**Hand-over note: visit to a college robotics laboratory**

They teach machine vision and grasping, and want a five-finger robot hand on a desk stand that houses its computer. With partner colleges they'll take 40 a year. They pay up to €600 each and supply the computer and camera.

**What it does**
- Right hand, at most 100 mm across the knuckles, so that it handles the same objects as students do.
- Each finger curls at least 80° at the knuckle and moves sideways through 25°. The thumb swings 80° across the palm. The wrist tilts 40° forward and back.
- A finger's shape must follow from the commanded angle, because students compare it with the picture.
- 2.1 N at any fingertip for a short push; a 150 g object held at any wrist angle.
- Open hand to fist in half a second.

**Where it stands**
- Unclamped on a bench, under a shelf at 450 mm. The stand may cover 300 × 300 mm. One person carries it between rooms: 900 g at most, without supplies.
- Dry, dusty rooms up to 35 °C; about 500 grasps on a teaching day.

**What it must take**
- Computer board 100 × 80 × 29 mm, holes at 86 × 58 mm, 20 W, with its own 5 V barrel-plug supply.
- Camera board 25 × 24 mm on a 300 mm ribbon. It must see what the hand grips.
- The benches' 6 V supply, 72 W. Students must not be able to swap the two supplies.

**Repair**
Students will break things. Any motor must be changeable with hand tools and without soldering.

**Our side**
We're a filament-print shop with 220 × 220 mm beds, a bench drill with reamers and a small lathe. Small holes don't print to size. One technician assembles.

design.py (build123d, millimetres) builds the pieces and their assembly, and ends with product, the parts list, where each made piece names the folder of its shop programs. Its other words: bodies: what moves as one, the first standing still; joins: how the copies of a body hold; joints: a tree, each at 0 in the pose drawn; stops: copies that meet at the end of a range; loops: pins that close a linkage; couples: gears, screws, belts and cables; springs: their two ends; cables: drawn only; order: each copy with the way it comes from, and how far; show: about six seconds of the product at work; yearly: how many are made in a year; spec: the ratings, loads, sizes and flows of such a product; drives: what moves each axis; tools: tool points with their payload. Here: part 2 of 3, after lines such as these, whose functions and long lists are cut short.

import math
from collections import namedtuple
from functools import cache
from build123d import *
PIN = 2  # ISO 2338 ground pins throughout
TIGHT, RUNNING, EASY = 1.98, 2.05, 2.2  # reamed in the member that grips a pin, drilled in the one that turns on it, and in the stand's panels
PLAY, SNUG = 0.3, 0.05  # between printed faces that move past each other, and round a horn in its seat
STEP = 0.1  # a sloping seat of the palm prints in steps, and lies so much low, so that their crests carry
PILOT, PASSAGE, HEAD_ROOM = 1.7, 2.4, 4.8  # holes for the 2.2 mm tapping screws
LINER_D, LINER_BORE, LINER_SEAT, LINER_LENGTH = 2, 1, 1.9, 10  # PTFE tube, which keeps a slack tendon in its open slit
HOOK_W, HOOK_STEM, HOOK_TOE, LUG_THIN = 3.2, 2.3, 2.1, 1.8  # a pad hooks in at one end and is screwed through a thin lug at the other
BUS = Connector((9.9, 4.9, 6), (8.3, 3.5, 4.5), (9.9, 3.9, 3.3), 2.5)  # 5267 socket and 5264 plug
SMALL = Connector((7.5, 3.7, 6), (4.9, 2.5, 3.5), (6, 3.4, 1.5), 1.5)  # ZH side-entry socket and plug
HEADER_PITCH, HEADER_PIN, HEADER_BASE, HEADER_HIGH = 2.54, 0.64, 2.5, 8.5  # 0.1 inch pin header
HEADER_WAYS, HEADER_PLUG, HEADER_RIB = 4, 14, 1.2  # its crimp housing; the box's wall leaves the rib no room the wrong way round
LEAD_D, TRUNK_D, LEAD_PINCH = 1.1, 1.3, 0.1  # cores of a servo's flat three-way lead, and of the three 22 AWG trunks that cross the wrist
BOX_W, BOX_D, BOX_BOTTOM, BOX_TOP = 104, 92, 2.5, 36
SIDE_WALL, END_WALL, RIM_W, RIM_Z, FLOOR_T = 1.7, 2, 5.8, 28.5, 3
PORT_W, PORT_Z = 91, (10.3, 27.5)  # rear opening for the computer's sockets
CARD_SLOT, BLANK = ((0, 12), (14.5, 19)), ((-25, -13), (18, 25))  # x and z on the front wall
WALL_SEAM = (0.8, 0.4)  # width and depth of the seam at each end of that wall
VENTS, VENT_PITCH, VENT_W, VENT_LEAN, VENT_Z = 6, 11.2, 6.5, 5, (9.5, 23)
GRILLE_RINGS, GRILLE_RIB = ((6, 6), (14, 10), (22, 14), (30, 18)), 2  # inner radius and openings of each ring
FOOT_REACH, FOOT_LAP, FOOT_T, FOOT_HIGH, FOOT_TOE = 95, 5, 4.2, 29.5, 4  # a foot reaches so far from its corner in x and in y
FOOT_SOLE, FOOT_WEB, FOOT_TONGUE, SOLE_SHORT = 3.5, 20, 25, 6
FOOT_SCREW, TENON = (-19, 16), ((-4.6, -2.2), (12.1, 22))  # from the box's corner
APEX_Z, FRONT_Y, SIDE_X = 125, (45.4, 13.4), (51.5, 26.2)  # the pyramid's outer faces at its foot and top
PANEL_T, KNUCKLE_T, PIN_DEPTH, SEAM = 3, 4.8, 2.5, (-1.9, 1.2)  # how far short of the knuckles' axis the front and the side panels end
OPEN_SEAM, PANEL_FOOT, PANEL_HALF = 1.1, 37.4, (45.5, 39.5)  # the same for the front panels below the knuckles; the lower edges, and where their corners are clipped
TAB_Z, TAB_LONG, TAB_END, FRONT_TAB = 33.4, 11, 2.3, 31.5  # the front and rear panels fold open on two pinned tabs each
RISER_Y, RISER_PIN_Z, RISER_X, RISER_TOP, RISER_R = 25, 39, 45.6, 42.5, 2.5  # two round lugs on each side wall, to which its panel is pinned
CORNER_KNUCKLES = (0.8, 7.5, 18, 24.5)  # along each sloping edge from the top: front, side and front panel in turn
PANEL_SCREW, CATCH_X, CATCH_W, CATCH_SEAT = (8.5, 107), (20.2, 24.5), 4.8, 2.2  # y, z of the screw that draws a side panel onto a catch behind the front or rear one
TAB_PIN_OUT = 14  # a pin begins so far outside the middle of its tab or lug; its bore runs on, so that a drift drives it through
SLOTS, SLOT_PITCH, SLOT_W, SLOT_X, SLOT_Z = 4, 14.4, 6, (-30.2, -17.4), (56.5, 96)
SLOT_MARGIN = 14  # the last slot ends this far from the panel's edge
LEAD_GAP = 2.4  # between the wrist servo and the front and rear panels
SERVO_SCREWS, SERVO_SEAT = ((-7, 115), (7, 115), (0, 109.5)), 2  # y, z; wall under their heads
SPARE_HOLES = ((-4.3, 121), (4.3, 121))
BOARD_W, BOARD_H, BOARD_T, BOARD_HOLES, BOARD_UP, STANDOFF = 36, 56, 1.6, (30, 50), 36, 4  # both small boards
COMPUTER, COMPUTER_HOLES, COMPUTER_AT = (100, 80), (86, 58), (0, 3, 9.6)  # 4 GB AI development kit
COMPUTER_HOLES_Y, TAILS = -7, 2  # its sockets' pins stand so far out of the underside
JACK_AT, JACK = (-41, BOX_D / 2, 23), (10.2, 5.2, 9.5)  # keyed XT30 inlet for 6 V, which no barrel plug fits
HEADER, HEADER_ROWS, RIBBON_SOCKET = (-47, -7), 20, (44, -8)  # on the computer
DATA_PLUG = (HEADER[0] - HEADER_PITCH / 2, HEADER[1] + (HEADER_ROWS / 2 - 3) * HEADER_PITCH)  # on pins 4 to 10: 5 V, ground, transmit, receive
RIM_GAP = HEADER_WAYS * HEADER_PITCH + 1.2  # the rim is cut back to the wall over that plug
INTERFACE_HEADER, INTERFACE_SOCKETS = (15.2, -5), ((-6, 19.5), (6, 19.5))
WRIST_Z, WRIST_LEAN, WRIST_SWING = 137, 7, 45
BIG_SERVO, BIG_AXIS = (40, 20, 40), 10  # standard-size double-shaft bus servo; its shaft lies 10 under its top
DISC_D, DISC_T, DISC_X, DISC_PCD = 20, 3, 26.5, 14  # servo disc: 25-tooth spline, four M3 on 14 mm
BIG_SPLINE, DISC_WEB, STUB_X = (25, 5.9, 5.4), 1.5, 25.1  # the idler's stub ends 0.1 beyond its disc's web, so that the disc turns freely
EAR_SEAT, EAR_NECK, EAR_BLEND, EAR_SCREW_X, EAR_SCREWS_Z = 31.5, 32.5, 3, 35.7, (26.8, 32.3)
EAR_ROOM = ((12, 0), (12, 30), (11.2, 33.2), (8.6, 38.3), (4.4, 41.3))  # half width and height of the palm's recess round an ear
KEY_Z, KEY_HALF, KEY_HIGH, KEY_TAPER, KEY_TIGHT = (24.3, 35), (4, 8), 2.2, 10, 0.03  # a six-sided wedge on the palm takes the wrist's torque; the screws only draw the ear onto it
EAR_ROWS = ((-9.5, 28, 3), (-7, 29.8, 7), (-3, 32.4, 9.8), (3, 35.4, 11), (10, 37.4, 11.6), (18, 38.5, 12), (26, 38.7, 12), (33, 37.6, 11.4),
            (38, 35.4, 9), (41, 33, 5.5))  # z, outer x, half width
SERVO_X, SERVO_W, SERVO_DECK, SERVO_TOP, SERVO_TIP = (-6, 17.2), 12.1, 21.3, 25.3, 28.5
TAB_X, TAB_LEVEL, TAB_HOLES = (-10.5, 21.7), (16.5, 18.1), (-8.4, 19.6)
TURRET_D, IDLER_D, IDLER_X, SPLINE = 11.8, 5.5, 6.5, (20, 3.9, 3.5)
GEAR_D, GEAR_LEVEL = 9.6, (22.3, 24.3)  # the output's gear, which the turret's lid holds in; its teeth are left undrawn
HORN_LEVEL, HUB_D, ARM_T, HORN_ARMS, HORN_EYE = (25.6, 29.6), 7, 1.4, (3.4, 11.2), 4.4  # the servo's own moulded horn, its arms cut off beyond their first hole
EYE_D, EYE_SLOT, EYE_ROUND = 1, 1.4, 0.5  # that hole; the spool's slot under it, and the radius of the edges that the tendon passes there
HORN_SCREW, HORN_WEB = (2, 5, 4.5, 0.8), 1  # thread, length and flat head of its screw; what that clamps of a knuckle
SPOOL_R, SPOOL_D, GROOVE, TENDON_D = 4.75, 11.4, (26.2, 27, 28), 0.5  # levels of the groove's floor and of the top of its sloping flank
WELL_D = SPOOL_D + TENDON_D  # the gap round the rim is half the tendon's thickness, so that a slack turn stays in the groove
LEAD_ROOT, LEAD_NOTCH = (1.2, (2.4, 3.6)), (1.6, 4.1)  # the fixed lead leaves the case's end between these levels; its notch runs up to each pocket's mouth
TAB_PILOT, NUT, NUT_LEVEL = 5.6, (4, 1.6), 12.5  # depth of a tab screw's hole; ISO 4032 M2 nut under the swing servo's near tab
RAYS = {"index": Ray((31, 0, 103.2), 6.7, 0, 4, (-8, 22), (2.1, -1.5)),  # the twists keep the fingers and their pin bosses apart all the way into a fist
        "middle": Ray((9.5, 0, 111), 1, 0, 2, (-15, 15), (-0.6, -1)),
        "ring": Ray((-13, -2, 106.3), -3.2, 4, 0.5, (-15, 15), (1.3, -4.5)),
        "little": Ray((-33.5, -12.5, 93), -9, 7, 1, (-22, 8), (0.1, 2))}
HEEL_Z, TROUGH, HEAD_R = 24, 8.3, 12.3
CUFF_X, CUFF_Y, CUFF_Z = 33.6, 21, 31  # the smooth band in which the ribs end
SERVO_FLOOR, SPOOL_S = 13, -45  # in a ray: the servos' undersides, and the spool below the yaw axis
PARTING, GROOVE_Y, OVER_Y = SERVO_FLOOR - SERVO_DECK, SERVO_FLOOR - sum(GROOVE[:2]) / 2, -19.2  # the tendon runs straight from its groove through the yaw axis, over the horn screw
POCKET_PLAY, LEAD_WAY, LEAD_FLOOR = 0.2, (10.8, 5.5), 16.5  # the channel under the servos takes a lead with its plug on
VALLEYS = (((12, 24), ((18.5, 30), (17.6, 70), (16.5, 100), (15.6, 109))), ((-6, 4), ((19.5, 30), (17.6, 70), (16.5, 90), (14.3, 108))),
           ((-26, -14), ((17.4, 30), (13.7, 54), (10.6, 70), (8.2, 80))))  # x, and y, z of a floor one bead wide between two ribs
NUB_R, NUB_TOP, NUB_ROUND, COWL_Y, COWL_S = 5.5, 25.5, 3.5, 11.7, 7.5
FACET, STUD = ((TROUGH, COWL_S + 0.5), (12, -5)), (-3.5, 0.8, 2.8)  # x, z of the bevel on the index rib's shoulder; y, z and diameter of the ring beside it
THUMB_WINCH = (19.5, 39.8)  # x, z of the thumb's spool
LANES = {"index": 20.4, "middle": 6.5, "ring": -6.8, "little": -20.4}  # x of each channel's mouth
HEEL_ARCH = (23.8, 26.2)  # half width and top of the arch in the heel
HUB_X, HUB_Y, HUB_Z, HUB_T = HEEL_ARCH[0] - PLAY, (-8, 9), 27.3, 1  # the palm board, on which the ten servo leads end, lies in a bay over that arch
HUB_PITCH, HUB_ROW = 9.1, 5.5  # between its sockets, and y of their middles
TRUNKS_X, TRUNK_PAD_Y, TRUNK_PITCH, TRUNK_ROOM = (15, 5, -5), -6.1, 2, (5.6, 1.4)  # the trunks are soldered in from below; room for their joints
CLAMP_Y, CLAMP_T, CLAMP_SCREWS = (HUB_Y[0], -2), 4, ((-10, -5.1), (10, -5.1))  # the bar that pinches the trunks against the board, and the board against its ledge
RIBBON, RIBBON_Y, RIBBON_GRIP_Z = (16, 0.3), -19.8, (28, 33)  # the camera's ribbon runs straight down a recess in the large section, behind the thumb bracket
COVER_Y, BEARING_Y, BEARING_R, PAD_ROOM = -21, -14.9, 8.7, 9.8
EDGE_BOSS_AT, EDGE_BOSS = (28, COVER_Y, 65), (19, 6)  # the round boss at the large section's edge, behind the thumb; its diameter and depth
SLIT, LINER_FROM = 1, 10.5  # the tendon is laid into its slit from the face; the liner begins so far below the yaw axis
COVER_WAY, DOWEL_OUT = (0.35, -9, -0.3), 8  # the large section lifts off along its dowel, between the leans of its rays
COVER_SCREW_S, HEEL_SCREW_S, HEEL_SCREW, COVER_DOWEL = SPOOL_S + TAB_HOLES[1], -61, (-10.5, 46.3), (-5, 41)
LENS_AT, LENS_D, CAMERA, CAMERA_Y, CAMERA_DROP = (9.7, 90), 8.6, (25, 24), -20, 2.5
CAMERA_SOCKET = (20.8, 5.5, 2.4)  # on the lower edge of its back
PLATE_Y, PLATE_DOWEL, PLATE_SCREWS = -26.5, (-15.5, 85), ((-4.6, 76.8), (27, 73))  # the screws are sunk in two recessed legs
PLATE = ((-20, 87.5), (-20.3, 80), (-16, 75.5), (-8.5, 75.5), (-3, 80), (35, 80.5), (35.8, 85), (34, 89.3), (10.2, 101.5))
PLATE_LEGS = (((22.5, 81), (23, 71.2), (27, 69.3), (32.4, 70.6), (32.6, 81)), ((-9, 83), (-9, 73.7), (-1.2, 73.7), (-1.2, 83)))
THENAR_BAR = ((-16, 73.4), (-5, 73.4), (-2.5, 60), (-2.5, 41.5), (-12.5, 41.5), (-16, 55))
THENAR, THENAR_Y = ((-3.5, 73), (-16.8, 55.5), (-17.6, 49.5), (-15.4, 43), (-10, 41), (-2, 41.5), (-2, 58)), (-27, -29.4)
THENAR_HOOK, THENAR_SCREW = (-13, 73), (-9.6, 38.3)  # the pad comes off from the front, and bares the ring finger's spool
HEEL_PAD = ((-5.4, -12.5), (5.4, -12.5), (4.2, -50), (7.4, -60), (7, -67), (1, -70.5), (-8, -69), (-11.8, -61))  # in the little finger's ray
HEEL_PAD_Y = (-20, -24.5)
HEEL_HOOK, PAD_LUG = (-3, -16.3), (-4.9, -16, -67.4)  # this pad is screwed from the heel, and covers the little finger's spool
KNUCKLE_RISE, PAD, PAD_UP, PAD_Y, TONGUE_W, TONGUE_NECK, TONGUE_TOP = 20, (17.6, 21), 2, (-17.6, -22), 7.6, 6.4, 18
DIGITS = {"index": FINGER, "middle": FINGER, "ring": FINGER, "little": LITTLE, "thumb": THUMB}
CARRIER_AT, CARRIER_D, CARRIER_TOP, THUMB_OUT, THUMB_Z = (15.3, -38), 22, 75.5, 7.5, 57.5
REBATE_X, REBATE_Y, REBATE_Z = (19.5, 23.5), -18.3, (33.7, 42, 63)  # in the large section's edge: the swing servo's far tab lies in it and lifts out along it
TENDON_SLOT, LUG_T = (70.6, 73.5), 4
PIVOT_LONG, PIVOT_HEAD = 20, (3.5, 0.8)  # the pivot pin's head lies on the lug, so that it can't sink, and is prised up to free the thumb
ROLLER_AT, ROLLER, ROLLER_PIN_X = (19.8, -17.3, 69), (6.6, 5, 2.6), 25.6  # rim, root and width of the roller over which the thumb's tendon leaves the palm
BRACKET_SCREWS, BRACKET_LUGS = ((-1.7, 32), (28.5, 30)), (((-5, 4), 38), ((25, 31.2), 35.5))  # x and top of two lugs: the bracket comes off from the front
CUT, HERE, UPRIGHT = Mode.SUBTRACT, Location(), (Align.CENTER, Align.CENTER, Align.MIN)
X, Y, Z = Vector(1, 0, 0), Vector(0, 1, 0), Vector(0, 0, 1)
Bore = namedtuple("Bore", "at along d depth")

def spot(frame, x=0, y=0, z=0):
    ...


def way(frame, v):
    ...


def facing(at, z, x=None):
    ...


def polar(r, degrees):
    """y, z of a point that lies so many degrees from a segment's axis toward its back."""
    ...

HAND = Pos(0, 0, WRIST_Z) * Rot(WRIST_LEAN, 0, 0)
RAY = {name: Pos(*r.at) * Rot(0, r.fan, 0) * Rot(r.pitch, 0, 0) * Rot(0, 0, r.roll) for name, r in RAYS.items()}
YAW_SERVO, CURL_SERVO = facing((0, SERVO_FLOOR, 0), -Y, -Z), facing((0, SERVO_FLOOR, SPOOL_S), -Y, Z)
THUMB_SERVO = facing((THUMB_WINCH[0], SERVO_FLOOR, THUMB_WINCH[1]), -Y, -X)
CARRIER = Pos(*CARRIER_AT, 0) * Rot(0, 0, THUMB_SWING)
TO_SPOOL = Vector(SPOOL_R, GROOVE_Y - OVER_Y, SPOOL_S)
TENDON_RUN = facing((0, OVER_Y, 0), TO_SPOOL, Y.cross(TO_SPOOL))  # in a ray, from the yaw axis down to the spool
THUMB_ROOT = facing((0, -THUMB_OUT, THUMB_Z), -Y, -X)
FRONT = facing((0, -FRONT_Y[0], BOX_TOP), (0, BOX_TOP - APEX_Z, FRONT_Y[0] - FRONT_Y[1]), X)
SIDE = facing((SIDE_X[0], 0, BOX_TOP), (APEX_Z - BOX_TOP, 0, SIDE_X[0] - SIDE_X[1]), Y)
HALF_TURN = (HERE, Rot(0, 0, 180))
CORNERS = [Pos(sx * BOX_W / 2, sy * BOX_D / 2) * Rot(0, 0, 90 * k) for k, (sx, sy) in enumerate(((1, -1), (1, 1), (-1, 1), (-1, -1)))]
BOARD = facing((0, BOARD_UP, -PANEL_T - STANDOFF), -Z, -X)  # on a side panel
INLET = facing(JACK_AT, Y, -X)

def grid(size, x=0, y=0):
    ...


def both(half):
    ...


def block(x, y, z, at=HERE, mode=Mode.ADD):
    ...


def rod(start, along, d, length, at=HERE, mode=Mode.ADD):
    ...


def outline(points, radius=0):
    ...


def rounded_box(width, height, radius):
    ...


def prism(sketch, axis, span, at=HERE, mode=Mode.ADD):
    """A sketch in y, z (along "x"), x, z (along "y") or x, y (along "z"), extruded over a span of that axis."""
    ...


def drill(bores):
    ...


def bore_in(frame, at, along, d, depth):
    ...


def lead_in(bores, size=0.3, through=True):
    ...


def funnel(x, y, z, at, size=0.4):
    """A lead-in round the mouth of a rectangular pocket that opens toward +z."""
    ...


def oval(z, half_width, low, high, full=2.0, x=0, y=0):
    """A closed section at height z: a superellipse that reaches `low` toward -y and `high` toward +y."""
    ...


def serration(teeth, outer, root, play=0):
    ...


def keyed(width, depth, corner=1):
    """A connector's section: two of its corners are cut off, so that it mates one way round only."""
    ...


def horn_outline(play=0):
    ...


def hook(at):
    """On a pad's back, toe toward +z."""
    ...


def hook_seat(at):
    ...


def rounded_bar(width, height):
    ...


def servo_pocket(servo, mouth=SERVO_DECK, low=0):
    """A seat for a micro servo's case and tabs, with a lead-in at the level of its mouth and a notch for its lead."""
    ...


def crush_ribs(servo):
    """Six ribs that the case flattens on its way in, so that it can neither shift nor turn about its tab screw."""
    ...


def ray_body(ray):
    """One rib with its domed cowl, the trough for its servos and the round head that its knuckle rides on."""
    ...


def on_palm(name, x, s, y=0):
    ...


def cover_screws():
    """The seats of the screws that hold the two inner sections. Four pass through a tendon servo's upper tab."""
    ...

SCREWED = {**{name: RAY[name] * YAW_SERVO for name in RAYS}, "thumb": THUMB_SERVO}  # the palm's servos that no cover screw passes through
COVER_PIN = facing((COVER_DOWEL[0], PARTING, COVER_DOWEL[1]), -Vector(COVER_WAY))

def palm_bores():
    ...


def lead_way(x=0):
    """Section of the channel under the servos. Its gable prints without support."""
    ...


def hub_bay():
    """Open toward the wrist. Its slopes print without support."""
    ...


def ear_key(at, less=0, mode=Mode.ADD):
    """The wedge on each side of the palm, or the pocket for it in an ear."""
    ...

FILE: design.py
def make_palm():
    heads = [on_palm(name, 0, 2) for name in RAYS]
    with BuildPart() as part:
        for name, ray in RAYS.items():
            add(RAY[name] * ray_body(ray))
        prism(outline([(22, HEEL_Z - 1), *heads[:3], (-9, HEEL_Z - 1)]), "y", (PARTING, 14))
        prism(outline([(-8, HEEL_Z - 1), (heads[2][0], heads[3][1]), heads[3], (-22, HEEL_Z - 1)]), "y", (PARTING, 8))
        for span, floor in VALLEYS:
            prism(outline([(6, floor[0][1]), *floor, (6, floor[-1][1])]), "x", span)
        block(both(EAR_SEAT), (PARTING, 11), (HEEL_Z - 1, 42))
        with BuildSketch(Plane.XY.offset(HEEL_Z - 1)) as cuff:
            with Locations((0, CUFF_Y / 2)):
                Rectangle(2 * CUFF_X, CUFF_Y)
            fillet(cuff.vertices().group_by(Axis.Y)[-1], 10)
        extrude(amount=CUFF_Z - HEEL_Z + 1)
        block(both(60), both(60), (-20, HEEL_Z), mode=CUT)
        for turn in HALF_TURN:
            prism(outline([*EAR_ROOM, *((-y, z) for y, z in EAR_ROOM[::-1])]), "x", (EAR_SEAT, 45), turn, CUT)
            ear_key(turn)
        half, arch = HEEL_ARCH
        prism(outline([(-half - 3, HEEL_Z - 1), (-half, arch), (half, arch), (half + 3, HEEL_Z - 1)]), "y", both(30), mode=CUT)
        for ray in RAY.values():
            block(both(TROUGH + 0.7), (PARTING, -20), (-12, 20), ray, CUT)
            for servo in (YAW_SERVO, CURL_SERVO):
                servo_pocket(ray * servo, low=STEP)
        servo_pocket(THUMB_SERVO)
        for servo in SCREWED.values():
            crush_ribs(servo)
        outlet, head = SPOOL_S + SERVO_X[0], LEAD_NOTCH[0] + POCKET_PLAY - SERVO_X[0]
        for name, x in LANES.items():
            prism(lead_way(), "z", (outlet, head), RAY[name], CUT)
            loft([RAY[name] * Pos(0, 0, outlet) * lead_way().face(), Pos(0, 0, HEEL_Z - 1) * lead_way(x).face()], ruled=True, mode=CUT)
        hub_bay()
        prism(outline([*FACET, (FACET[1][0], FACET[0][1])]), "y", (0, COWL_Y), RAY["index"], CUT)
        rod((TROUGH - 0.5, *STUD[:2]), X, STUD[2], 1, RAY["index"])
        rod((TROUGH, *STUD[:2]), X, STUD[2] / 2, 1, RAY["index"], CUT)
        drill(palm_bores())
        lead_in([bore for bore in palm_bores() if bore.d == TIGHT], through=False)
    return part.part


def make_lead_clamp():
    """A bar under the palm board's front edge. It pinches the trunks just behind their joints, and lets the swing servo's lead through."""
    floor, wide = HUB_Z - TRUNK_D + LEAD_PINCH, TRUNK_ROOM[0] / 2
    with BuildPart() as part:
        block(both(HUB_X), CLAMP_Y, (HUB_Z - CLAMP_T, HUB_Z))
        for left, right in ((TRUNKS_X[0], TRUNKS_X[0]), (TRUNKS_X[2], TRUNKS_X[1])):
            block((left - wide, right + wide), CLAMP_Y, (floor, HUB_Z), mode=CUT)
        fillet([edge for edge in part.edges().filter_by(Axis.X).group_by(Axis.Y)[-1] if abs(edge.center().Z - floor) < SNUG], 1.2)
        block(both(LEAD_NOTCH[1] / 2), CLAMP_Y, (HUB_Z - SMALL.socket[1] / 2 - LEAD_D / 2 - STEP, HUB_Z), mode=CUT)
        for x, y in CLAMP_SCREWS:
            rod((x, y, HUB_Z), -Z, PASSAGE, CLAMP_T, mode=CUT)
    return part.part


def make_palm_board():
    """Bare board of the junction in the heel: the three trunks feed ten sockets, each behind a fuse of its own."""
    with BuildPart() as part:
        with BuildSketch():
            with Locations((0, sum(HUB_Y) / 2)):
                Rectangle(2 * HUB_X, HUB_Y[1] - HUB_Y[0])
            with Locations(*CLAMP_SCREWS):
                Circle(PASSAGE / 2, mode=CUT)
        extrude(amount=HUB_T)
    return part.part


def turret_room(servo):
    """Room in an inner section for a servo's gear turret, which it centres."""
    high = SERVO_TOP + 0.2 - SERVO_DECK + 4
    rod((0, 0, SERVO_DECK - 4), Z, TURRET_D + 0.5, high, servo, CUT)
    rod((IDLER_X, 0, SERVO_DECK - 4), Z, IDLER_D + 1.2, high, servo, CUT)


def well(servo):
    """A spool goes in from the face, with its tendon wound on, after the section is screwed down."""
    rod((0, 0, SERVO_TOP), Z, WELL_D, 11, servo, CUT)


def ray_rooms(ray):
    """What an inner section has for each finger: the horn's bearing, room for both servos, a post on the tendon servo's tab, and the tendon's slit with its liner's seat."""
    rod((0, BEARING_Y, 0), Y, 2 * BEARING_R, PARTING - 2 * STEP - BEARING_Y, ray)
    rod((0, BEARING_Y, 0), -Y, 2 * PAD_ROOM, 12, ray, CUT)
    block(both(15), (BEARING_Y, -30), (-7, 20), ray, CUT)
    block(both(5), (PARTING, -12), (-36, -10), ray)
    block(both(3), (SERVO_FLOOR - TAB_LEVEL[1], -12), (COVER_SCREW_S - 1.7, -TAB_HOLES[1] - HEAD_ROOM / 2 - STEP), ray)
    turret_room(ray * YAW_SERVO)
    turret_room(ray * CURL_SERVO)
    well(ray * CURL_SERVO)
    block(both(PASSAGE / 2), (0, PARTING), (COVER_SCREW_S - 2, COVER_SCREW_S), ray, CUT)
    block(both(SLIT / 2), (SLIT / 2, -12), (0, TO_SPOOL.length), ray * TENDON_RUN, CUT)
    block((0, HEAD_ROOM / 2 + PLAY), (BEARING_Y, -30), both(HEAD_ROOM / 2 - 0.2), ray * Pos(0, 0, COVER_SCREW_S), CUT)  # no sliver stays between the slit and the screw's way
    rod((0, 0, 0), Z, LINER_SEAT, LINER_FROM + LINER_LENGTH, ray * TENDON_RUN, CUT)


def ray_bores(ray):
    return [bore_in(ray, (0, BEARING_Y, 0), Y, HUB_D + PLAY, 3)]


def screw_way(seat):
    rod((0, 0, 0), Z, HEAD_ROOM, 14, seat, CUT)
    rod((0, 0, 0), -Z, PASSAGE, 9, seat, CUT)


THUMB_RUN = (Vector(THUMB_WINCH[0] - SPOOL_R, GROOVE_Y, THUMB_WINCH[1]), Vector(ROLLER_AT) + Y * (ROLLER[1] + TENDON_D) / 2)  # from the spool up to the roller
*BRACKET_SEATS, THENAR_SEAT = (facing((x, COVER_Y - LUG_THIN, z), -Y) for x, z in (*BRACKET_SCREWS, THENAR_SCREW))
THENAR_CATCH, HEEL_CATCH = Pos(THENAR_HOOK[0], COVER_Y, THENAR_HOOK[1]), Pos(HEEL_HOOK[0], HEEL_PAD_Y[0], HEEL_HOOK[1])
PLATE_SEATS = [facing((x, COVER_Y - 1.7, z), -Y) for x, z in PLATE_SCREWS]
ROLLER_PIN = facing((ROLLER_PIN_X, *ROLLER_AT[1:]), -X)
CAMERA_Z = LENS_AT[1] - CAMERA_DROP


def section_dowel_bores():
    return [bore_in(COVER_PIN, (0, 0, 0.1), -Z, RUNNING, DOWEL_OUT + 0.8), Bore(Vector(PLATE_DOWEL[0], COVER_Y, PLATE_DOWEL[1]), Y, TIGHT, PARTING - COVER_Y)]


def inner_section_bores():
    return ([bore for name in list(RAYS)[:3] for bore in ray_bores(RAY[name])] + section_dowel_bores()
            + [bore_in(ROLLER_PIN, (0, 0, -12), Z, EASY, 11), bore_in(ROLLER_PIN, (0, 0, -1), Z, TIGHT, 11.2)]
            + [Bore(Vector(x, COVER_Y, z), Y, PILOT, deep) for screws, deep in (((*PLATE_SCREWS, THENAR_SCREW), 5.4), (BRACKET_SCREWS, 8.3)) for x, z in screws])


def make_inner_section():
    """Covers the index, middle and ring rays and the thumb's tendon servo."""
    edge, names = TROUGH + 0.4, list(RAYS)[:3]
    with BuildPart() as part:
        prism(outline([(EAR_SEAT - PLAY, HEEL_ARCH[1]), on_palm("index", edge, -62), on_palm("index", edge, -1), *(on_palm(name, 0, 4, BEARING_Y) for name in names),
                       on_palm("ring", -edge - 0.5, -1, BEARING_Y), on_palm("ring", -edge - 0.5, -60, BEARING_Y), (-14, HEEL_ARCH[1])]), "y", (PARTING, COVER_Y))
        rod(EDGE_BOSS_AT, Y, *EDGE_BOSS)
        for name in names:
            block((-20 if name == "ring" else -edge, edge), (PARTING - 2 * STEP, 5), (-100, 20), RAY[name], CUT)
        block((-30, TROUGH + 0.5), (-40, 5), (-90, 20), RAY["little"], CUT)
        block((EAR_SEAT, 45), both(12), (0, 42), mode=CUT)
        for name in names:
            ray_rooms(RAY[name])
            screw_way(cover_screws()[name])
        turret_room(THUMB_SERVO)
        well(THUMB_SERVO)
        (near, far), (low, step, high) = REBATE_X, REBATE_Z
        prism(outline([(near, low), (45, low), (45, high), (far, high), (far, step), (near, step)]), "y", (REBATE_Y, -30), mode=CUT)
        screw_way(cover_screws()["heel"])
        hook_seat(THENAR_CATCH)
        camera, foot = Pos(LENS_AT[0], 0, 0), CAMERA_Z - CAMERA[1] / 2 - 0.2
        block(both(CAMERA[0] / 2 + 0.2), (CAMERA_Y, -30), (foot, 105), camera, CUT)
        block(both(CAMERA_SOCKET[0] / 2 + PLAY), (CAMERA_Y + CAMERA_SOCKET[2] + PLAY, -30), (foot, foot + CAMERA_SOCKET[1] + 0.5), camera, CUT)
        prism(outline([(-30, foot), (RIBBON_Y + 1.5, foot), (RIBBON_Y, foot - 4), (RIBBON_Y, HEEL_ARCH[1] + 1.5), (RIBBON_Y + 2, HEEL_ARCH[1] - 0.5), (-30, HEEL_ARCH[1] - 0.5)]),
              "x", both(RIBBON[0] / 2 + 0.7), camera, CUT)
        start, end = THUMB_RUN
        block(both(SLIT / 2), (SLIT / 2, -12), (0, (end - start).length), facing(start, end - start, Y.cross(end - start)), CUT)
        room = ROLLER[0] / 2 + TENDON_D / 2
        rod((-ROLLER[2] / 2 - 0.2, 0, 0), X, 2 * room, ROLLER[2] + 0.4, Pos(*ROLLER_AT), CUT)
        block(both(ROLLER[2] / 2 + 0.2), (0, -10), both(room), Pos(*ROLLER_AT), CUT)
        drill(inner_section_bores())
        lead_in([bore for bore in inner_section_bores() if bore.d == HUB_D + PLAY] + section_dowel_bores(), through=False)
    return part.part


PAD_SEAT = facing(PAD_LUG, -Z)


def little_section_bores():
    return ray_bores(HERE) + [bore_in(PAD_SEAT, (0, 0, -LUG_THIN), -Z, PILOT, 5.4)]


def make_little_section():
    """Covers the little finger's ray, in that ray's frame."""
    with BuildPart() as part:
        prism(outline([(-TROUGH, -1), (TROUGH, -1), (TROUGH, -58), *HEEL_PAD[4:], (-TROUGH, -36)], 1.5), "y", (PARTING, HEEL_PAD_Y[0]))
        prism(outline([(HEEL_PAD[0][0], HEEL_PAD_Y[0]), (-TROUGH, -13), (-12, -13), (-12, HEEL_PAD_Y[0])]), "z", (-11, 5), mode=CUT)
        ray_rooms(HERE)
        for name in ("little", "little heel"):
            screw_way(RAY["little"].inverse() * cover_screws()[name])
        hook_seat(HEEL_CATCH)
        block((-15, PAD_LUG[0] + 3.3), (HEEL_PAD_Y[0], PAD_LUG[1] + 3.3), (-75, PAD_LUG[2] + LUG_THIN), mode=CUT)
        drill(little_section_bores())
        lead_in(little_section_bores()[:1], through=False)
    return part.part


def cushion(points, radius, span, bevel):
    """A pad that narrows toward its face."""
    base = outline(points, radius)
    box = base.bounding_box()
    face = Pos(box.center()) * (Pos(-box.center()) * base).transform_geometry(Matrix([[1 - 2 * bevel / box.size.X, 0, 0, 0], [0, 1 - 2 * bevel / box.size.Y, 0, 0], [0, 0, 1, 0]]))
    loft([Plane.XZ.offset(-y) * shape.face() for y, shape in zip(span, (base, face))], ruled=True)


def make_heel_pad():
    with BuildPart() as part:
        prism(outline(HEEL_PAD, 3), "y", (HEEL_PAD_Y[0], HEEL_PAD_Y[0] - 1))
        cushion(HEEL_PAD, 3, (HEEL_PAD_Y[0] - 1, HEEL_PAD_Y[1]), 3)
        hook(HEEL_CATCH)
        x, y, s = PAD_LUG
        block((x - 2.9, x + 2.9), (HEEL_PAD_Y[0], y + 2.9), (s, s + LUG_THIN))
        rod(PAD_LUG, Z, PASSAGE, LUG_THIN, mode=CUT)
    return part.part


def make_thenar_pad():
    with BuildPart() as part:
        prism(outline(THENAR_BAR, 1), "y", (COVER_Y, THENAR_Y[0]))
        cushion(THENAR, 2.5, THENAR_Y, 0.8)
        block((-30, TROUGH + 0.4), (HEEL_PAD_Y[0] - 0.3, 0), (-90, 0), RAY["little"], CUT)
        hook(THENAR_CATCH)
        x, z = THENAR_SCREW
        prism(Pos(x, z + 2.1) * rounded_bar(5.8, 10), "y", (COVER_Y, COVER_Y - LUG_THIN))
        rod((x, COVER_Y, z), -Y, PASSAGE, LUG_THIN, mode=CUT)
    return part.part


def camera_plate_bores():
    return [Bore(Vector(PLATE_DOWEL[0], COVER_Y, PLATE_DOWEL[1]), -Y, RUNNING, 4), Bore(Vector(*CARRIER_AT, CARRIER_TOP + PLAY + LUG_T), -Z, TIGHT, LUG_T)]


def make_camera_plate():
    """The arched plate over the camera. Its lug carries the thumb carrier's upper pivot."""
    (x, z), low = LENS_AT, CARRIER_TOP + PLAY
    with BuildPart() as part:
        with BuildSketch(Plane.XZ.offset(-COVER_Y)) as arch:
            add(outline(PLATE))
            fillet(arch.vertices().sort_by(Axis.Y)[-1], 20)
            fillet(arch.vertices().filter_by(lambda v: abs(v.X - x) > 12), 3)
        extrude(amount=COVER_Y - PLATE_Y)
        chamfer(part.faces().sort_by(Axis.Y)[0].edges(), 0.5)
        for leg in PLATE_LEGS:
            prism(outline(leg, 1.5), "y", (COVER_Y, COVER_Y - 3.5))
        prism(outline([(x + dx, low if dz < 0 else z + dz) for dx, dz in ((-12, -1), (12, -1), (12, 5), (8, 9), (-8, 9), (-12, 5))]), "y", (COVER_Y, COVER_Y - 2))
        with BuildSketch(Plane.XY.offset(low)):
            add(outline([(CARRIER_AT[0] - 10, COVER_Y - 1), (CARRIER_AT[0] - 3.4, CARRIER_AT[1] - 1), (CARRIER_AT[0] + 3.4, CARRIER_AT[1] - 1), (CARRIER_AT[0] + 7, COVER_Y - 1)]))
            with Locations(CARRIER_AT):
                Circle(3.7)
        extrude(amount=LUG_T)
        block((x - 4.6, x + 4.6), (CAMERA_Y, CAMERA_Y - 4.3), (z - 4.6, z + 4.6), mode=CUT)
        rod((x, CAMERA_Y, z), -Y, LENS_D, 10, mode=CUT)
        with Locations(facing((x, PLATE_Y, z), Y)):
            Cone(LENS_D / 2 + 0.6, LENS_D / 2 - 0.2, 0.8, align=(Align.CENTER, Align.CENTER, Align.MIN), mode=CUT)
        for seat in PLATE_SEATS:
            screw_way(seat)
        drill(camera_plate_bores())
        lead_in(camera_plate_bores(), through=False)
    return part.part


def ear_bores():
    return [Bore(Vector(EAR_SEAT + KEY_HIGH, 0, z), X, PASSAGE, EAR_SCREW_X - EAR_SEAT - KEY_HIGH) for z in EAR_SCREWS_Z]


DISC_HOLES = [polar(DISC_PCD / 2, 90 * k) for k in range(4)]


def make_wrist_ear():
    with BuildPart() as part:
        loft([oval(z, x - DISC_X + 1, half, half, 2.7, x=DISC_X - 1) for z, x, half in EAR_ROWS])
        block((0, DISC_X), both(20), (-20, 60), mode=CUT)
        with BuildSketch(mode=Mode.PRIVATE) as neck:
            add(outline([(0, DISC_D / 2 - 0.5), (EAR_NECK, DISC_D / 2 - 0.5), (EAR_NECK, HEEL_Z - 2), (EAR_SEAT, HEEL_Z), (EAR_SEAT, 60), (0, 60)]))
            fillet(neck.vertices().group_by(Axis.Y)[0].sort_by(Axis.X)[-1], EAR_BLEND)
        prism(neck.sketch, "y", both(20), mode=CUT)
        rod((DISC_X, 0, 0), X, DISC_D, DISC_T)
        rod((DISC_X, 0, 0), X, 6.4, 2, mode=CUT)
        for y, z in DISC_HOLES:
            rod((DISC_X, y, z), X, 3.3, DISC_T, mode=CUT)
            rod((DISC_X + DISC_T, y, z), X, 6.2, 12, mode=CUT)
        ear_key(HERE, KEY_TIGHT, CUT)
        for z in EAR_SCREWS_Z:
            screw_way(facing((EAR_SCREW_X, 0, z), X))
        drill(ear_bores())
    return part.part


# ---- Stand
def tab_axis(panel):
    """Where, up a panel's slope, the pins at its foot lie."""
    return ((TAB_Z if panel is FRONT else RISER_PIN_Z) - spot(panel, 0, 0, -PIN_DEPTH).Z) / way(panel, Y).Z


def tab_pins():
    """The outer end of each of the eight pins that hold the panels on the box, pointing inward: the side panels' four, then the others."""
    return [turn * panel * facing((side * (middle + TAB_PIN_OUT), tab_axis(panel), -PIN_DEPTH), X * -side)
            for panel, middle in ((SIDE, RISER_Y), (FRONT, FRONT_TAB)) for turn in HALF_TURN for side in (-1, 1)]


def corner_point(z, sx=1, sy=-1):
    """A point on the knuckles' axis of one of the pyramid's sloping edges."""
    share = (z - BOX_TOP) / (APEX_Z - BOX_TOP)
    x = SIDE_X[0] + (SIDE_X[1] - SIDE_X[0]) * share - PIN_DEPTH / way(SIDE, Z).X
    y = FRONT_Y[0] + (FRONT_Y[1] - FRONT_Y[0]) * share + PIN_DEPTH / way(FRONT, Z).Y
    return Vector(sx * x, sy * y, z)

def panel_edges(panel):
    """A frame on each of a panel's sloping edges: y runs down the knuckles' axis from the top, and `out` says which way of x leaves the panel."""
    for side in (-1, 1):
        signs = (side, -1) if panel is FRONT else (1, side)
        top, foot = (spot(panel.inverse(), *corner_point(z, *signs)) for z in (APEX_Z - 1, BOX_TOP))
        yield facing(top, Z, (foot - top).cross(Z)), -side


def up_slope(panel, z):
    return (z - BOX_TOP) / way(panel, Y).Z


def panel_blank(panel, own, other):
    """A flat panel, outer face on z = 0, with its own edge knuckles and the notches for its neighbours'."""
    block(both(PANEL_HALF[panel is SIDE]), (up_slope(panel, PANEL_FOOT), up_slope(panel, APEX_Z)), (-PANEL_T, 0))
    for edge, out in panel_edges(panel):
        block((-out * SEAM[panel is SIDE], out * 60), (-30, 130), both(10), edge, CUT)
        for start, end in other:
            block((-out * (PIN_DEPTH + 0.5), out * 5), (start - PLAY / 2, end + PLAY / 2), both(10), edge, CUT)
        for start, end in own:
            block((-out * (KNUCKLE_T / 2), out * 2.2), (start + PLAY / 2, end - PLAY / 2), (PIN_DEPTH - KNUCKLE_T, PIN_DEPTH), edge)


FRONT_KNUCKLES, SIDE_KNUCKLES = [CORNER_KNUCKLES[:2], CORNER_KNUCKLES[2:]], [CORNER_KNUCKLES[1:3]]
CATCH = Pos(spot(FRONT.inverse(), 0, -PANEL_SCREW[0], PANEL_SCREW[1]))  # on the front panel, midway between its two screws
CATCH_SEATS = [facing((CATCH_X[1] + CATCH_SEAT, y, PANEL_SCREW[1]), X) for y in both(PANEL_SCREW[0])]


def front_panel_bores():
    return [bore for side in (-1, 1) for bore in (Bore(Vector(side * (FRONT_TAB + TAB_LONG / 2), tab_axis(FRONT), -PIN_DEPTH), X * -side, EASY, TAB_LONG),
                                                  bore_in(CATCH, (side * CATCH_X[1], 0, 0), X * -side, PILOT, CATCH_X[1] - CATCH_X[0]))]


def make_front_panel():
    low, high = (up_slope(FRONT, z) for z in SLOT_Z)
    margin = [(corner_point(z).X - SLOT_MARGIN, up_slope(FRONT, z)) for z in (BOX_TOP, SLOT_Z[0] + 30)]
    with BuildPart() as part:
        panel_blank(FRONT, FRONT_KNUCKLES, SIDE_KNUCKLES)
        with BuildSketch() as slots:
            with Locations([(k * SLOT_PITCH, 0) for k in range(SLOTS)]):
                add(outline([(SLOT_X[0], low), (SLOT_X[0] + SLOT_W, low), (SLOT_X[1] + SLOT_W, high), (SLOT_X[1], high)]))
            add(outline([*margin, (margin[1][0], high + 1), (60, high + 1), (60, 0)]), mode=CUT)
        extrude(amount=-PANEL_T, mode=CUT)
        block(both(BIG_SERVO[0] / 2 + 0.2), (-BIG_SERVO[1] / 2 - LEAD_GAP, 0), (100, 140), FRONT.inverse(), CUT)
        for edge, out in panel_edges(FRONT):
            block((-out * OPEN_SEAM, out * 5), (CORNER_KNUCKLES[3] - PLAY, 130), both(10), edge, CUT)
        for side in (-1, 1):
            span, root = (side * CATCH_X[0], side * CATCH_X[1]), -PANEL_T - CATCH.position.Z
            block(span, both(CATCH_W / 2), (0, root + 1), CATCH)
            rod((span[0], 0, 0), X * side, CATCH_W, CATCH_X[1] - CATCH_X[0], CATCH)
            block(both(TAB_LONG / 2), (tab_axis(FRONT) - TAB_END, PIN_DEPTH), (-KNUCKLE_T, 0), Pos(side * FRONT_TAB, 0))
        drill(front_panel_bores())
    return part.part


def side_panel_bores():
    return ([Bore(Vector(side * PANEL_HALF[1], tab_axis(SIDE), -PIN_DEPTH), X * -side, EASY, PANEL_HALF[1] - RISER_Y - TAB_LONG / 2) for side in (-1, 1)]
            + [bore_in(BOARD, (x, y, 0), -Z, PILOT, 5.6) for x, y in grid(BOARD_HOLES)])


def riser(y, play=0):
    """y, z outline of a lug on the box's side wall, or of its notch in the panel."""
    return Pos(y, BOX_TOP) * rounded_box(TAB_LONG + 2 * play, 2 * (RISER_TOP - BOX_TOP + play), RISER_R + play)


def teardrop(d):
    with BuildSketch() as sketch:
        Circle(d / 2)
        add(outline([polar(d / 2, -45), (0, 0), polar(d / 2, 45), (0, d / math.sqrt(2))]))
    return sketch.sketch


def make_side_panel():
    world, face = SIDE.inverse(), BIG_SERVO[0] / 2
    with BuildPart() as part:
        panel_blank(SIDE, SIDE_KNUCKLES, [(-5, CORNER_KNUCKLES[1]), CORNER_KNUCKLES[2:]])
        block(both(PANEL_HALF[1]), (up_slope(SIDE, PANEL_FOOT), tab_axis(SIDE) + TAB_END), (-KNUCKLE_T, -1))
        for y in both(RISER_Y):
            prism(riser(y, POCKET_PLAY), "x", (40, 60), world, CUT)
        rod((-RISER_Y, tab_axis(SIDE), -PIN_DEPTH), X, PASSAGE, 2 * RISER_Y, mode=CUT)
        low, waist, high = (up_slope(SIDE, z) for z in (103, 118.5, APEX_Z - 0.5))
        prism(outline([(-13, low), (13, low), (10.1, waist), (7.8, high), (-7.8, high), (-10.1, waist)]), "z", (-PANEL_T + 1, -16))
        block((0, face), both(20), (90, 140), world, CUT)
        for y, z in SERVO_SCREWS:
            rod((face, y, z), X, 2.3, 20, world, CUT)
            prism(Pos(y, z) * teardrop(4.5), "x", (face + SERVO_SEAT, 45), world, CUT)
        for turn, side, seat in zip(HALF_TURN, (1, -1), CATCH_SEATS):  # a catch rises as its panel folds open
            block((0, side * CATCH_X[1]), (-CATCH_W / 2 - PLAY, CATCH_W / 2 + 1), (-CATCH_W / 2 - PLAY, 8), world * turn * FRONT * CATCH, CUT)
            rod((0, 0, 0), -Z, PASSAGE, CATCH_SEAT + 1, world * seat, CUT)
            prism(teardrop(4.5), "x", (0, 15), world * Pos(seat.position), CUT)
        for y, z in SPARE_HOLES:
            prism(Pos(y, z) * teardrop(4), "x", (face + SERVO_SEAT, 45), world, CUT)
        for x, y in grid(BOARD_HOLES):
            rod((x, y, 0), -Z, 5.5, STANDOFF + 1, BOARD)
        drill(side_panel_bores())
    return part.part


def box_bores():
    """A side panel's pin grips in its lug. A tab's pin is led in through a clearance hole, and grips in the rim outside its tab."""
    lug, deep = TAB_PIN_OUT - TAB_LONG / 2, BOX_W / 2 - FRONT_TAB - TAB_PIN_OUT
    return ([bore_in(pin, (0, 0, lug), Z, TIGHT, TAB_LONG) for pin in tab_pins()[:4]]
            + [bore for pin in tab_pins()[4:] for bore in (bore_in(pin, (0, 0, -deep), Z, PASSAGE, deep - 1), bore_in(pin, (0, 0, -1), Z, TIGHT, lug + 1))])


def make_base_box():
    """The four lower walls and the rim that carries the panels. It is lowered over the floor, and the feet's tenons lock it down."""
    w, d = BOX_W / 2, BOX_D / 2
    with BuildPart() as part:
        with BuildSketch(Plane.XY.offset(BOX_BOTTOM)):
            RectangleRounded(BOX_W, BOX_D, 1)
        extrude(amount=BOX_TOP - BOX_BOTTOM)
        block(both(w - SIDE_WALL), both(d - END_WALL), (0, RIM_Z), mode=CUT)
        block(both(w - RIM_W), both(d - RIM_W), (0, BOX_TOP), mode=CUT)
        block(both(PORT_W / 2), (0, d), (0, PORT_Z[1]), mode=CUT)
        block((-w + 1, JACK_AT[0] + JACK[0] / 2 + 1.6), (d - JACK[2] - 1.5, d), (JACK_AT[2] - JACK[1] / 2 - 1.8, RIM_Z + 1))
        prism(keyed(JACK[0] + 0.1, JACK[1] + 0.1), "z", (-JACK[2], 0), INLET, CUT)
        funnel(both(JACK[0] / 2), both(JACK[1] / 2), 0, INLET)
        block(both(JACK[0] / 2 - 1), both(JACK[1] / 2 - 1), (-15, 0), INLET, CUT)
        for x in both(w - RIM_W):
            block((x - WALL_SEAM[0] / 2, x + WALL_SEAM[0] / 2), (-d, WALL_SEAM[1] - d), (0, BOX_TOP), mode=CUT)
        block(CARD_SLOT[0], (-d, 0), CARD_SLOT[1], mode=CUT)
        block(BLANK[0], (-d, 0.6 - d), BLANK[1], mode=CUT)
        with BuildSketch(Plane.YZ):
            with GridLocations(VENT_PITCH, 0, VENTS, 1):
                add(outline([(side * VENT_W / 2 + lean * VENT_LEAN / 2, z) for side, lean, z in ((-1, 1, VENT_Z[0]), (1, 1, VENT_Z[0]), (1, -1, VENT_Z[1]), (-1, -1, VENT_Z[1]))], 0.6))
        extrude(amount=w, both=True, mode=CUT)
        for x in both(FRONT_TAB):
            block(both(TAB_LONG / 2 + POCKET_PLAY), both(d), (-math.hypot(TAB_END, PIN_DEPTH) - STEP, 5), Pos(x, 0, TAB_Z), CUT)
        for turn in HALF_TURN:
            rod((-FRONT_TAB, tab_axis(FRONT), -PIN_DEPTH), X, PASSAGE, 2 * FRONT_TAB, turn * FRONT, CUT)
            for y in both(RISER_Y):
                prism(riser(y), "x", (RISER_X, w), turn)
        block((SIDE_WALL - w, 0), both(RIM_GAP / 2), (RIM_Z - 1, BOX_TOP), Pos(0, COMPUTER_AT[1] + DATA_PLUG[1]), CUT)
        for corner in CORNERS:
            block((TENON[0][0] - 0.1, TENON[0][1] + 0.1), (0, END_WALL + 0.1), (TENON[1][0], TENON[1][1] + 0.2), corner, CUT)
        drill(box_bores())
        lead_in(box_bores()[:4], through=False)
    return part.part


COMPUTER_SCREWS = grid(COMPUTER_HOLES, COMPUTER_AT[0], COMPUTER_AT[1] + COMPUTER_HOLES_Y)
INSERT_TOP = BOX_BOTTOM + 4  # the 6 mm foot screws end inside their inserts, 3.5 under the computer


def floor_bores():
    return ([Bore(Vector(x, y, COMPUTER_AT[2]), -Z, PILOT, COMPUTER_AT[2] - BOX_BOTTOM) for x, y in COMPUTER_SCREWS]
            + [bore_in(corner, (*FOOT_SCREW, INSERT_TOP), -Z, 3.9, 4) for corner in CORNERS])


def make_floor():
    top = BOX_BOTTOM + FLOOR_T
    with BuildPart() as part:
        block(both(BOX_W / 2 - SIDE_WALL - 0.2), both(BOX_D / 2 - END_WALL - 0.2), (BOX_BOTTOM, top))
        block(both(PORT_W / 2 - 0.2), (BOX_D / 2 - END_WALL - 0.4, BOX_D / 2), (BOX_BOTTOM, PORT_Z[0]))
        for radius, count in GRILLE_RINGS:
            with BuildSketch():
                Circle(radius + 8 - GRILLE_RIB)
                Circle(radius, mode=CUT)
                with PolarLocations(radius + 3, count):
                    Rectangle(10, GRILLE_RIB, mode=CUT)
            extrude(amount=top, mode=CUT)
        for x, y in COMPUTER_SCREWS:
            rod((x, y, top), Z, 6, COMPUTER_AT[2] - top)
        for corner in CORNERS:
            rod((*FOOT_SCREW, top), Z, 9, INSERT_TOP - top, corner)
        drill(floor_bores())
        lead_in(floor_bores(), through=False)
    return part.part


def make_foot():
    """An upright and a flat triangle that run out diagonally from a corner of the box; the corner is the origin."""
    end, sole = FOOT_T / math.sqrt(2), FOOT_REACH - SOLE_SHORT
    with BuildPart() as part:
        prism(outline([(-FOOT_LAP, 0), (0, 0), (FOOT_REACH, end - FOOT_REACH), (FOOT_REACH - end, -FOOT_REACH), (-1, -FOOT_T - 0.4), (-FOOT_LAP, -FOOT_T - 0.4)]), "z", (0, FOOT_HIGH))
        prism(outline([(0, FOOT_HIGH), (FOOT_REACH, FOOT_TOE), (FOOT_REACH, FOOT_HIGH + 1), (0, FOOT_HIGH + 1)]), "y", (-FOOT_REACH - 5, 20), mode=CUT)
        prism(outline([(0, -1), (sole, -sole), (sole, 4 - sole), (0, FOOT_WEB)]), "z", (0, FOOT_SOLE))
        prism(outline([(1, -1), (1, FOOT_WEB - 2), (-12, FOOT_WEB + 2), (-FOOT_TONGUE, FOOT_WEB + 2), (-FOOT_TONGUE, 10), (-FOOT_LAP, -1)]), "z", (0, BOX_BOTTOM))
        prism(outline([(-1, TENON[1][0]), (1.6, TENON[1][0]), (1.6, TENON[1][1] - 0.5), (1.1, TENON[1][1]), (-1, TENON[1][1])]), "x", TENON[0])
        with Locations(facing((*FOOT_SCREW, 0), -Z)):
            CounterSinkHole(1.7, 3.46, 10, 90)
    return part.part


def make_bus_board():
    """Bare board of the bus junction: the 6 V rail and the data line to five sockets, each behind a fuse of its own."""
    with BuildPart() as part:
        with BuildSketch():
            Rectangle(BOARD_W, BOARD_H)
            with GridLocations(*BOARD_HOLES, 2, 2):
                Circle(PASSAGE / 2, mode=CUT)
        extrude(amount=BOARD_T)
    return part.part


# ---- Bought parts
def make_micro_servo_case():
    with BuildPart() as part:
        block(SERVO_X, both(SERVO_W / 2), (0, SERVO_DECK))
        fillet(part.edges().filter_by(Axis.Z), 0.8)
        block(TAB_X, both(SERVO_W / 2 - 0.4), TAB_LEVEL)
        block((SERVO_X[0] - LEAD_ROOT[0], 0), both(3 * LEAD_D / 2), LEAD_ROOT[1])
        rod((0, 0, SERVO_DECK), Z, TURRET_D, SERVO_TOP - SERVO_DECK)
        rod((IDLER_X, 0, SERVO_DECK), Z, IDLER_D, SERVO_TOP - SERVO_DECK)
        rod((0, 0, SERVO_TOP), -Z, 4.56, 4, mode=CUT)
        rod((0, 0, GEAR_LEVEL[0] - SNUG), Z, GEAR_D + 2 * PLAY, GEAR_LEVEL[1] - GEAR_LEVEL[0] + 2 * SNUG, mode=CUT)
        for x in TAB_HOLES:
            rod((x, 0, TAB_LEVEL[0]), Z, 2.3, 2, mode=CUT)
    return part.part


def make_micro_servo_output():
    with BuildPart() as part:
        rod((0, 0, SERVO_TOP), -Z, 4.5, 4)
        rod((0, 0, GEAR_LEVEL[0]), Z, GEAR_D, GEAR_LEVEL[1] - GEAR_LEVEL[0])
        prism(outline(serration(*SPLINE)), "z", (SERVO_TOP, SERVO_TIP))
        rod((0, 0, SERVO_TIP), -Z, 2, 5, mode=CUT)
    return part.part


def make_horn():
    low, high = HORN_LEVEL
    with BuildPart() as part:
        rod((0, 0, low), Z, HUB_D, high - low)
        chamfer(part.edges().sort_by(Axis.Z)[0], 0.3)
        prism(horn_outline(), "z", (high - ARM_T, high))
        prism(outline(serration(*SPLINE, 0.01)), "z", (low, SERVO_TIP), mode=CUT)
        lead_in([Bore(Vector(0, 0, low), Z, SPLINE[1] + 0.1, 1)], through=False)
        rod((0, 0, low), Z, 2.2, 5, mode=CUT)
        for y in both(HORN_EYE):
            rod((0, y, high), -Z, EYE_D, ARM_T, mode=CUT)
    return part.part


def make_horn_screw():
    d, length, head, high = HORN_SCREW
    with BuildPart() as part:
        add(turned([(0, -length), (d / 2 - 0.15, -length), (d / 2, 0.15 - length), (d / 2, 0), (head / 2, 0), (head / 2, high - 0.2), (head / 2 - 0.2, high), (0, high)]))
        with BuildSketch(Plane.XY.offset(high)):
            Rectangle(d, d / 4)
            Rectangle(d / 4, d)
        extrude(amount=-0.6, mode=CUT)
    return part.part


WRIST_SOCKET, CASE_HOLE = (-12, -4), (15.5, 6)  # x, z on the wrist servo's front and back
WRIST_PLUGS = [facing((WRIST_SOCKET[0], side * (BIG_SERVO[1] / 2 - 6), WRIST_SOCKET[1]), Y * side, Z) for side in (-1, 1)]


def make_wrist_servo_case():
    """Origin on the shaft; the output is on +x, the idler's stub on -x."""
    (long, wide, high), end = BIG_SERVO, BIG_SERVO[0] / 2
    with BuildPart() as part:
        block(both(end), both(wide / 2), (BIG_AXIS - high, BIG_AXIS))
        fillet(part.edges().filter_by(Axis.X), 1.5)
        rod((-end - 1.5, 0, 0), X, 13, long + 3)
        rod((-end, 0, 0), -X, 6, STUB_X - end)
        rod((-STUB_X, 0, 0), X, 3, 7, mode=CUT)
        rod((end + 1.5, 0, 0), -X, 6.56, 6, mode=CUT)
        for x in (-14, 9):
            with BuildSketch(Plane.YZ.offset(x)):
                with Locations((0, BIG_AXIS - high / 2)):
                    Rectangle(wide + 2, high + 2)
                    RectangleRounded(wide - 0.6, high - 0.6, 1.2, mode=CUT)
            extrude(amount=0.4, mode=CUT)
        for side, seat in zip((-1, 1), WRIST_PLUGS):
            prism(keyed(*BUS.nose[:2]), "z", (0, 10), seat, CUT)
            block(both(BUS.head[0] / 2 + PLAY), both(BUS.head[1] / 2 + PLAY), (BUS.nose[2], 10), seat, CUT)
            rod((CASE_HOLE[0], side * wide / 2, CASE_HOLE[1]), Y * -side, 3, 1.5, mode=CUT)
        for turn in HALF_TURN:
            for y, z in SERVO_SCREWS:
                rod((end, y, z - WRIST_Z), -X, 2, 5, turn, CUT)
    return part.part


def make_wrist_servo_output():
    start = BIG_SERVO[0] / 2 + 1.5
    with BuildPart() as part:
        rod((start, 0, 0), -X, 6.5, 6)
        prism(outline(serration(*BIG_SPLINE)), "x", (start, DISC_X - DISC_WEB))
        rod((DISC_X - DISC_WEB, 0, 0), -X, 3, 6, mode=CUT)
    return part.part


def disc(driven):
    with BuildPart() as part:
        rod((DISC_X, 0, 0), -X, DISC_D, DISC_T)
        chamfer(part.edges().filter_by(GeomType.CIRCLE), 0.3)
        rod((DISC_X, 0, 0), -X, 9, DISC_X - BIG_SERVO[0] / 2 - 1.7)
        rod((DISC_X, 0, 0), -X, 3.2 if driven else 6.06, 10, mode=CUT)
        if driven:
            prism(outline(serration(*BIG_SPLINE, 0.01)), "x", (15, DISC_X - DISC_WEB), mode=CUT)
        else:
            rod((DISC_X, 0, 0), -X, 7.5, DISC_WEB, mode=CUT)
        for y, z in DISC_HOLES:
            rod((DISC_X, y, z), -X, 3, DISC_T, mode=CUT)
    return part.part


def plug(kind):
    with BuildPart() as part:
        prism(keyed(kind.nose[0] + 0.04, kind.nose[1] + 0.04), "z", (0, kind.nose[2]))
        block(both(kind.head[0] / 2), both(kind.head[1] / 2), (kind.nose[2], kind.nose[2] + kind.head[2]))
    return part.part


def socket(kind):
    width, depth, high = kind.socket
    with BuildPart() as part:
        block(both(width / 2), both(depth / 2), (0, high))
        prism(keyed(*kind.nose[:2]), "z", (high - kind.nose[2], high), mode=CUT)
    return part.part


def header(at, columns, rows):
    with Locations(Pos(*at, BOARD_T)):
        Box(columns * HEADER_PITCH, rows * HEADER_PITCH, HEADER_BASE, align=UPRIGHT)
        with GridLocations(HEADER_PITCH, HEADER_PITCH, columns, rows):
            Box(HEADER_PIN, HEADER_PIN, HEADER_HIGH, align=UPRIGHT)


def make_header_plug():
    with BuildPart() as part:
        Box(HEADER_PITCH, HEADER_WAYS * HEADER_PITCH, HEADER_PLUG, align=UPRIGHT)
        block((0, HEADER_PITCH / 2 + HEADER_RIB), both(HEADER_PITCH), (HEADER_PLUG / 2, HEADER_PLUG - 1))
        with GridLocations(0, HEADER_PITCH, 1, HEADER_WAYS):
            Box(HEADER_PIN - 0.04, HEADER_PIN - 0.04, HEADER_PLUG / 2, align=UPRIGHT, mode=CUT)
    return part.part


def foam(width, thick, high):
    with BuildPart() as part:
        block(both(width / 2), (0, thick), (0, high))
    return part.part


def make_camera():
    """8 MP module, 25 x 24 with holes at 21 x 12.5; origin under the lens, on the board's back."""
    with BuildPart() as part:
        with BuildSketch():
            with Locations((0, -CAMERA_DROP)):
                RectangleRounded(*CAMERA, 2)
            with Locations((0, 1)):
                with GridLocations(21, 12.5, 2, 2):
                    Circle(1.1, mode=CUT)
        extrude(amount=1)
        block(both(4.25), both(4.25), (1, 4))
        rod((0, 0, 4), Z, 7.3, 1.5)
        rod((0, 0, 5), Z, 3, 1, mode=CUT)
        block(both(CAMERA_SOCKET[0] / 2), (0, CAMERA_SOCKET[1]), (-CAMERA_SOCKET[2], 0), Pos(0, -CAMERA_DROP - CAMERA[1] / 2))
    return part.part


PORTS = (((36.5, 45), 11), ((15, 33), 16), ((-0.5, 13), 15.6), ((-16, -2.5), 15.6), ((-33.5, -17.5), 13.5), ((-44.5, -37), 2.8))  # jack, video, two USB, network, micro USB


def make_computer():
    w, d = COMPUTER[0] / 2, COMPUTER[1] / 2
    with BuildPart() as part:
        with BuildSketch():
            RectangleRounded(*COMPUTER, 3)
            with Locations(grid(COMPUTER_HOLES, 0, COMPUTER_HOLES_Y)):
                Circle(1.35, mode=CUT)
        extrude(amount=BOARD_T)
        for (x0, x1), high in PORTS:
            block((x0, x1), (d - (15 if high > 3 else 5), d + 2), (BOARD_T, BOARD_T + high))
            block((x0 + 1, x1 - 1), (d - (14 if high > 3 else 4), d - 1), (-TAILS, 0))
            for low, top in ((1.2, 6.4), (9, 14.2)) if high > 15 else ((0.6, high - 0.6),) if high < 3 else ((2, high - 2),):
                block((x0 + 1, x1 - 1), (d - 3, d + 2), (BOARD_T + low, BOARD_T + top), mode=CUT)
        header(HEADER, 2, HEADER_ROWS)
        block((RIBBON_SOCKET[0] - 2, RIBBON_SOCKET[0] + 2), (RIBBON_SOCKET[1] - 11, RIBBON_SOCKET[1] + 11), (BOARD_T, BOARD_T + 5.5))
        block(both(36), (4, 12), (BOARD_T, 8))
    return part.part


def make_computer_module():
    with BuildPart() as part:
        block(both(35), (-38, 8), (8, 9.2))
        block(both(29.5), (-36, 3), (9.2, 14))
        with Locations((0, -16.5, 14)):
            with GridLocations(5.25, 0, 12, 1):
                Box(1.2, 39, 15, align=(Align.CENTER, Align.CENTER, Align.MIN))
    return part.part


def make_interface_board():
    with BuildPart() as part:
        with BuildSketch():
            RectangleRounded(BOARD_W, BOARD_H, 2)
            with GridLocations(*BOARD_HOLES, 2, 2):
                Circle(PASSAGE / 2, mode=CUT)
        extrude(amount=BOARD_T)
        for x, y, high in (((-5, 5), (-27, -19), 10), ((-18, -12), (-4, 4), 2.8), ((-4, 4), (-5, 5), 1.6)):
            block(x, y, (BOARD_T, BOARD_T + high))
        header(INTERFACE_HEADER, 1, HEADER_WAYS)
        for at in INTERFACE_SOCKETS:
            add(Pos(*at, BOARD_T) * socket(BUS))
    return part.part


def turned(profile):
    with BuildPart() as part:
        with BuildSketch(Plane.XZ):
            add(outline(profile))
        revolve(axis=Axis.Z)
    return part.part


def pin(length):
    return turned([(0, 0), (0.8, 0), (1, 0.2), (1, length - 0.2), (0.8, length), (0, length)])


def make_pivot_pin():
    """Origin under its head."""
    head, high = PIVOT_HEAD[0] / 2, PIVOT_HEAD[1]
    return turned([(0, -PIVOT_LONG), (PIN / 2 - 0.2, -PIVOT_LONG), (PIN / 2, 0.2 - PIVOT_LONG), (PIN / 2, 0), (head, 0), (head, high - 0.2), (head - 0.2, high), (0, high)])


def make_nut():
    with BuildPart() as part:
        with BuildSketch():
            RegularPolygon(NUT[0] / 2, 6, major_radius=False)
            Circle(1, mode=CUT)
        extrude(amount=NUT[1])
    return part.part


def make_liner():
    return turned([(LINER_BORE / 2, 0), (LINER_D / 2, 0), (LINER_D / 2, LINER_LENGTH), (LINER_BORE / 2, LINER_LENGTH)])


def screw(d, length, head, high, point=0.15, socket=0):
    """A pan or button head screw with a cross recess or a hexagon socket."""
    tip = (0.2, -length) if point > 0.5 else (d / 2 - point, -length)
    with BuildPart() as part:
        add(turned([(0, -length), tip, (d / 2, point - length), (d / 2, 0), (head / 2, 0), (head / 2, high * (0.2 if socket else 0.5)), (head * 0.3, high), (0, high)]))
        with BuildSketch(Plane.XY.offset(high)):
            if socket:
                RegularPolygon(socket / 2, 6, major_radius=False)
            else:
                Rectangle(d, d / 4)
                Rectangle(d / 4, d)
        extrude(amount=-high * 0.6, mode=CUT)
    return part.part


def make_foot_screw():
    with BuildPart() as part:
        add(turned([(0, -6), (1.2, -6), (1.5, -5.7), (1.5, -1.86), (3.36, 0), (0, 0)]))
        with BuildSketch():
            RegularPolygon(1, 6, major_radius=False)
        extrude(amount=-1.3, mode=CUT)
    return part.part


def make_washer():
    return turned([(1.6, 0), (3.5, 0), (3.5, 0.5), (1.6, 0.5)])


def make_insert():
    return turned([(1.5, -4), (2, -4), (2, 0), (1.5, 0)])


def make_jack():
    """Origin in its mouth: a keyed shroud round two pins, which end in solder cups."""
    with BuildPart() as part:
        prism(keyed(*JACK[:2]), "z", (-JACK[2], 0))
        prism(keyed(JACK[0] - 1.4, JACK[1] - 1.4, 0.7), "z", (-6, 0), mode=CUT)
        for x in both(2.5):
            rod((x, 0, -1), -Z, 2, JACK[2] + 3)
    return part.part


# ---- Where everything stands
def hinge_at(frame, y, z):
    return frame * facing((0, y, z), X)


def toward(frame, start, end, x=0):
    """A frame in a segment whose z runs from one y, z to another."""
    return frame * facing((x, *start), (0, end[0] - start[0], end[1] - start[1]), X)


def chain(root, digit):
    """The frames of a digit's three segments."""
    frames = [root * Rot(digit.pose[0], 0, 0)]
    for length, angle in zip(digit.lengths, digit.pose[1:]):
        frames.append(frames[-1] * Pos(0, 0, length) * Rot(angle, 0, 0))
    return frames


def seated(kind, frame):
    """A plug in the socket that stands on this frame."""
    return frame * Pos(0, 0, kind.socket[2] - kind.nose[2])


def hub_socket(column, side, mouth):
    """The middle of a socket on the palm board. The one that faces forward leaves room behind it for its pads."""
    return Vector(column * HUB_PITCH, HUB_ROW - (mouth < 0), HUB_T / 2 + side * (HUB_T + SMALL.socket[1]) / 2)


FINGERS = list(RAYS)
ON_RAY = {name: HAND * RAY[name] for name in RAYS}
ROOT = {**{name: ON_RAY[name] * Pos(0, 0, KNUCKLE_RISE) for name in RAYS}, "thumb": HAND * CARRIER * THUMB_ROOT}
SEGMENTS = {name: chain(ROOT[name], digit) for name, digit in DIGITS.items()}
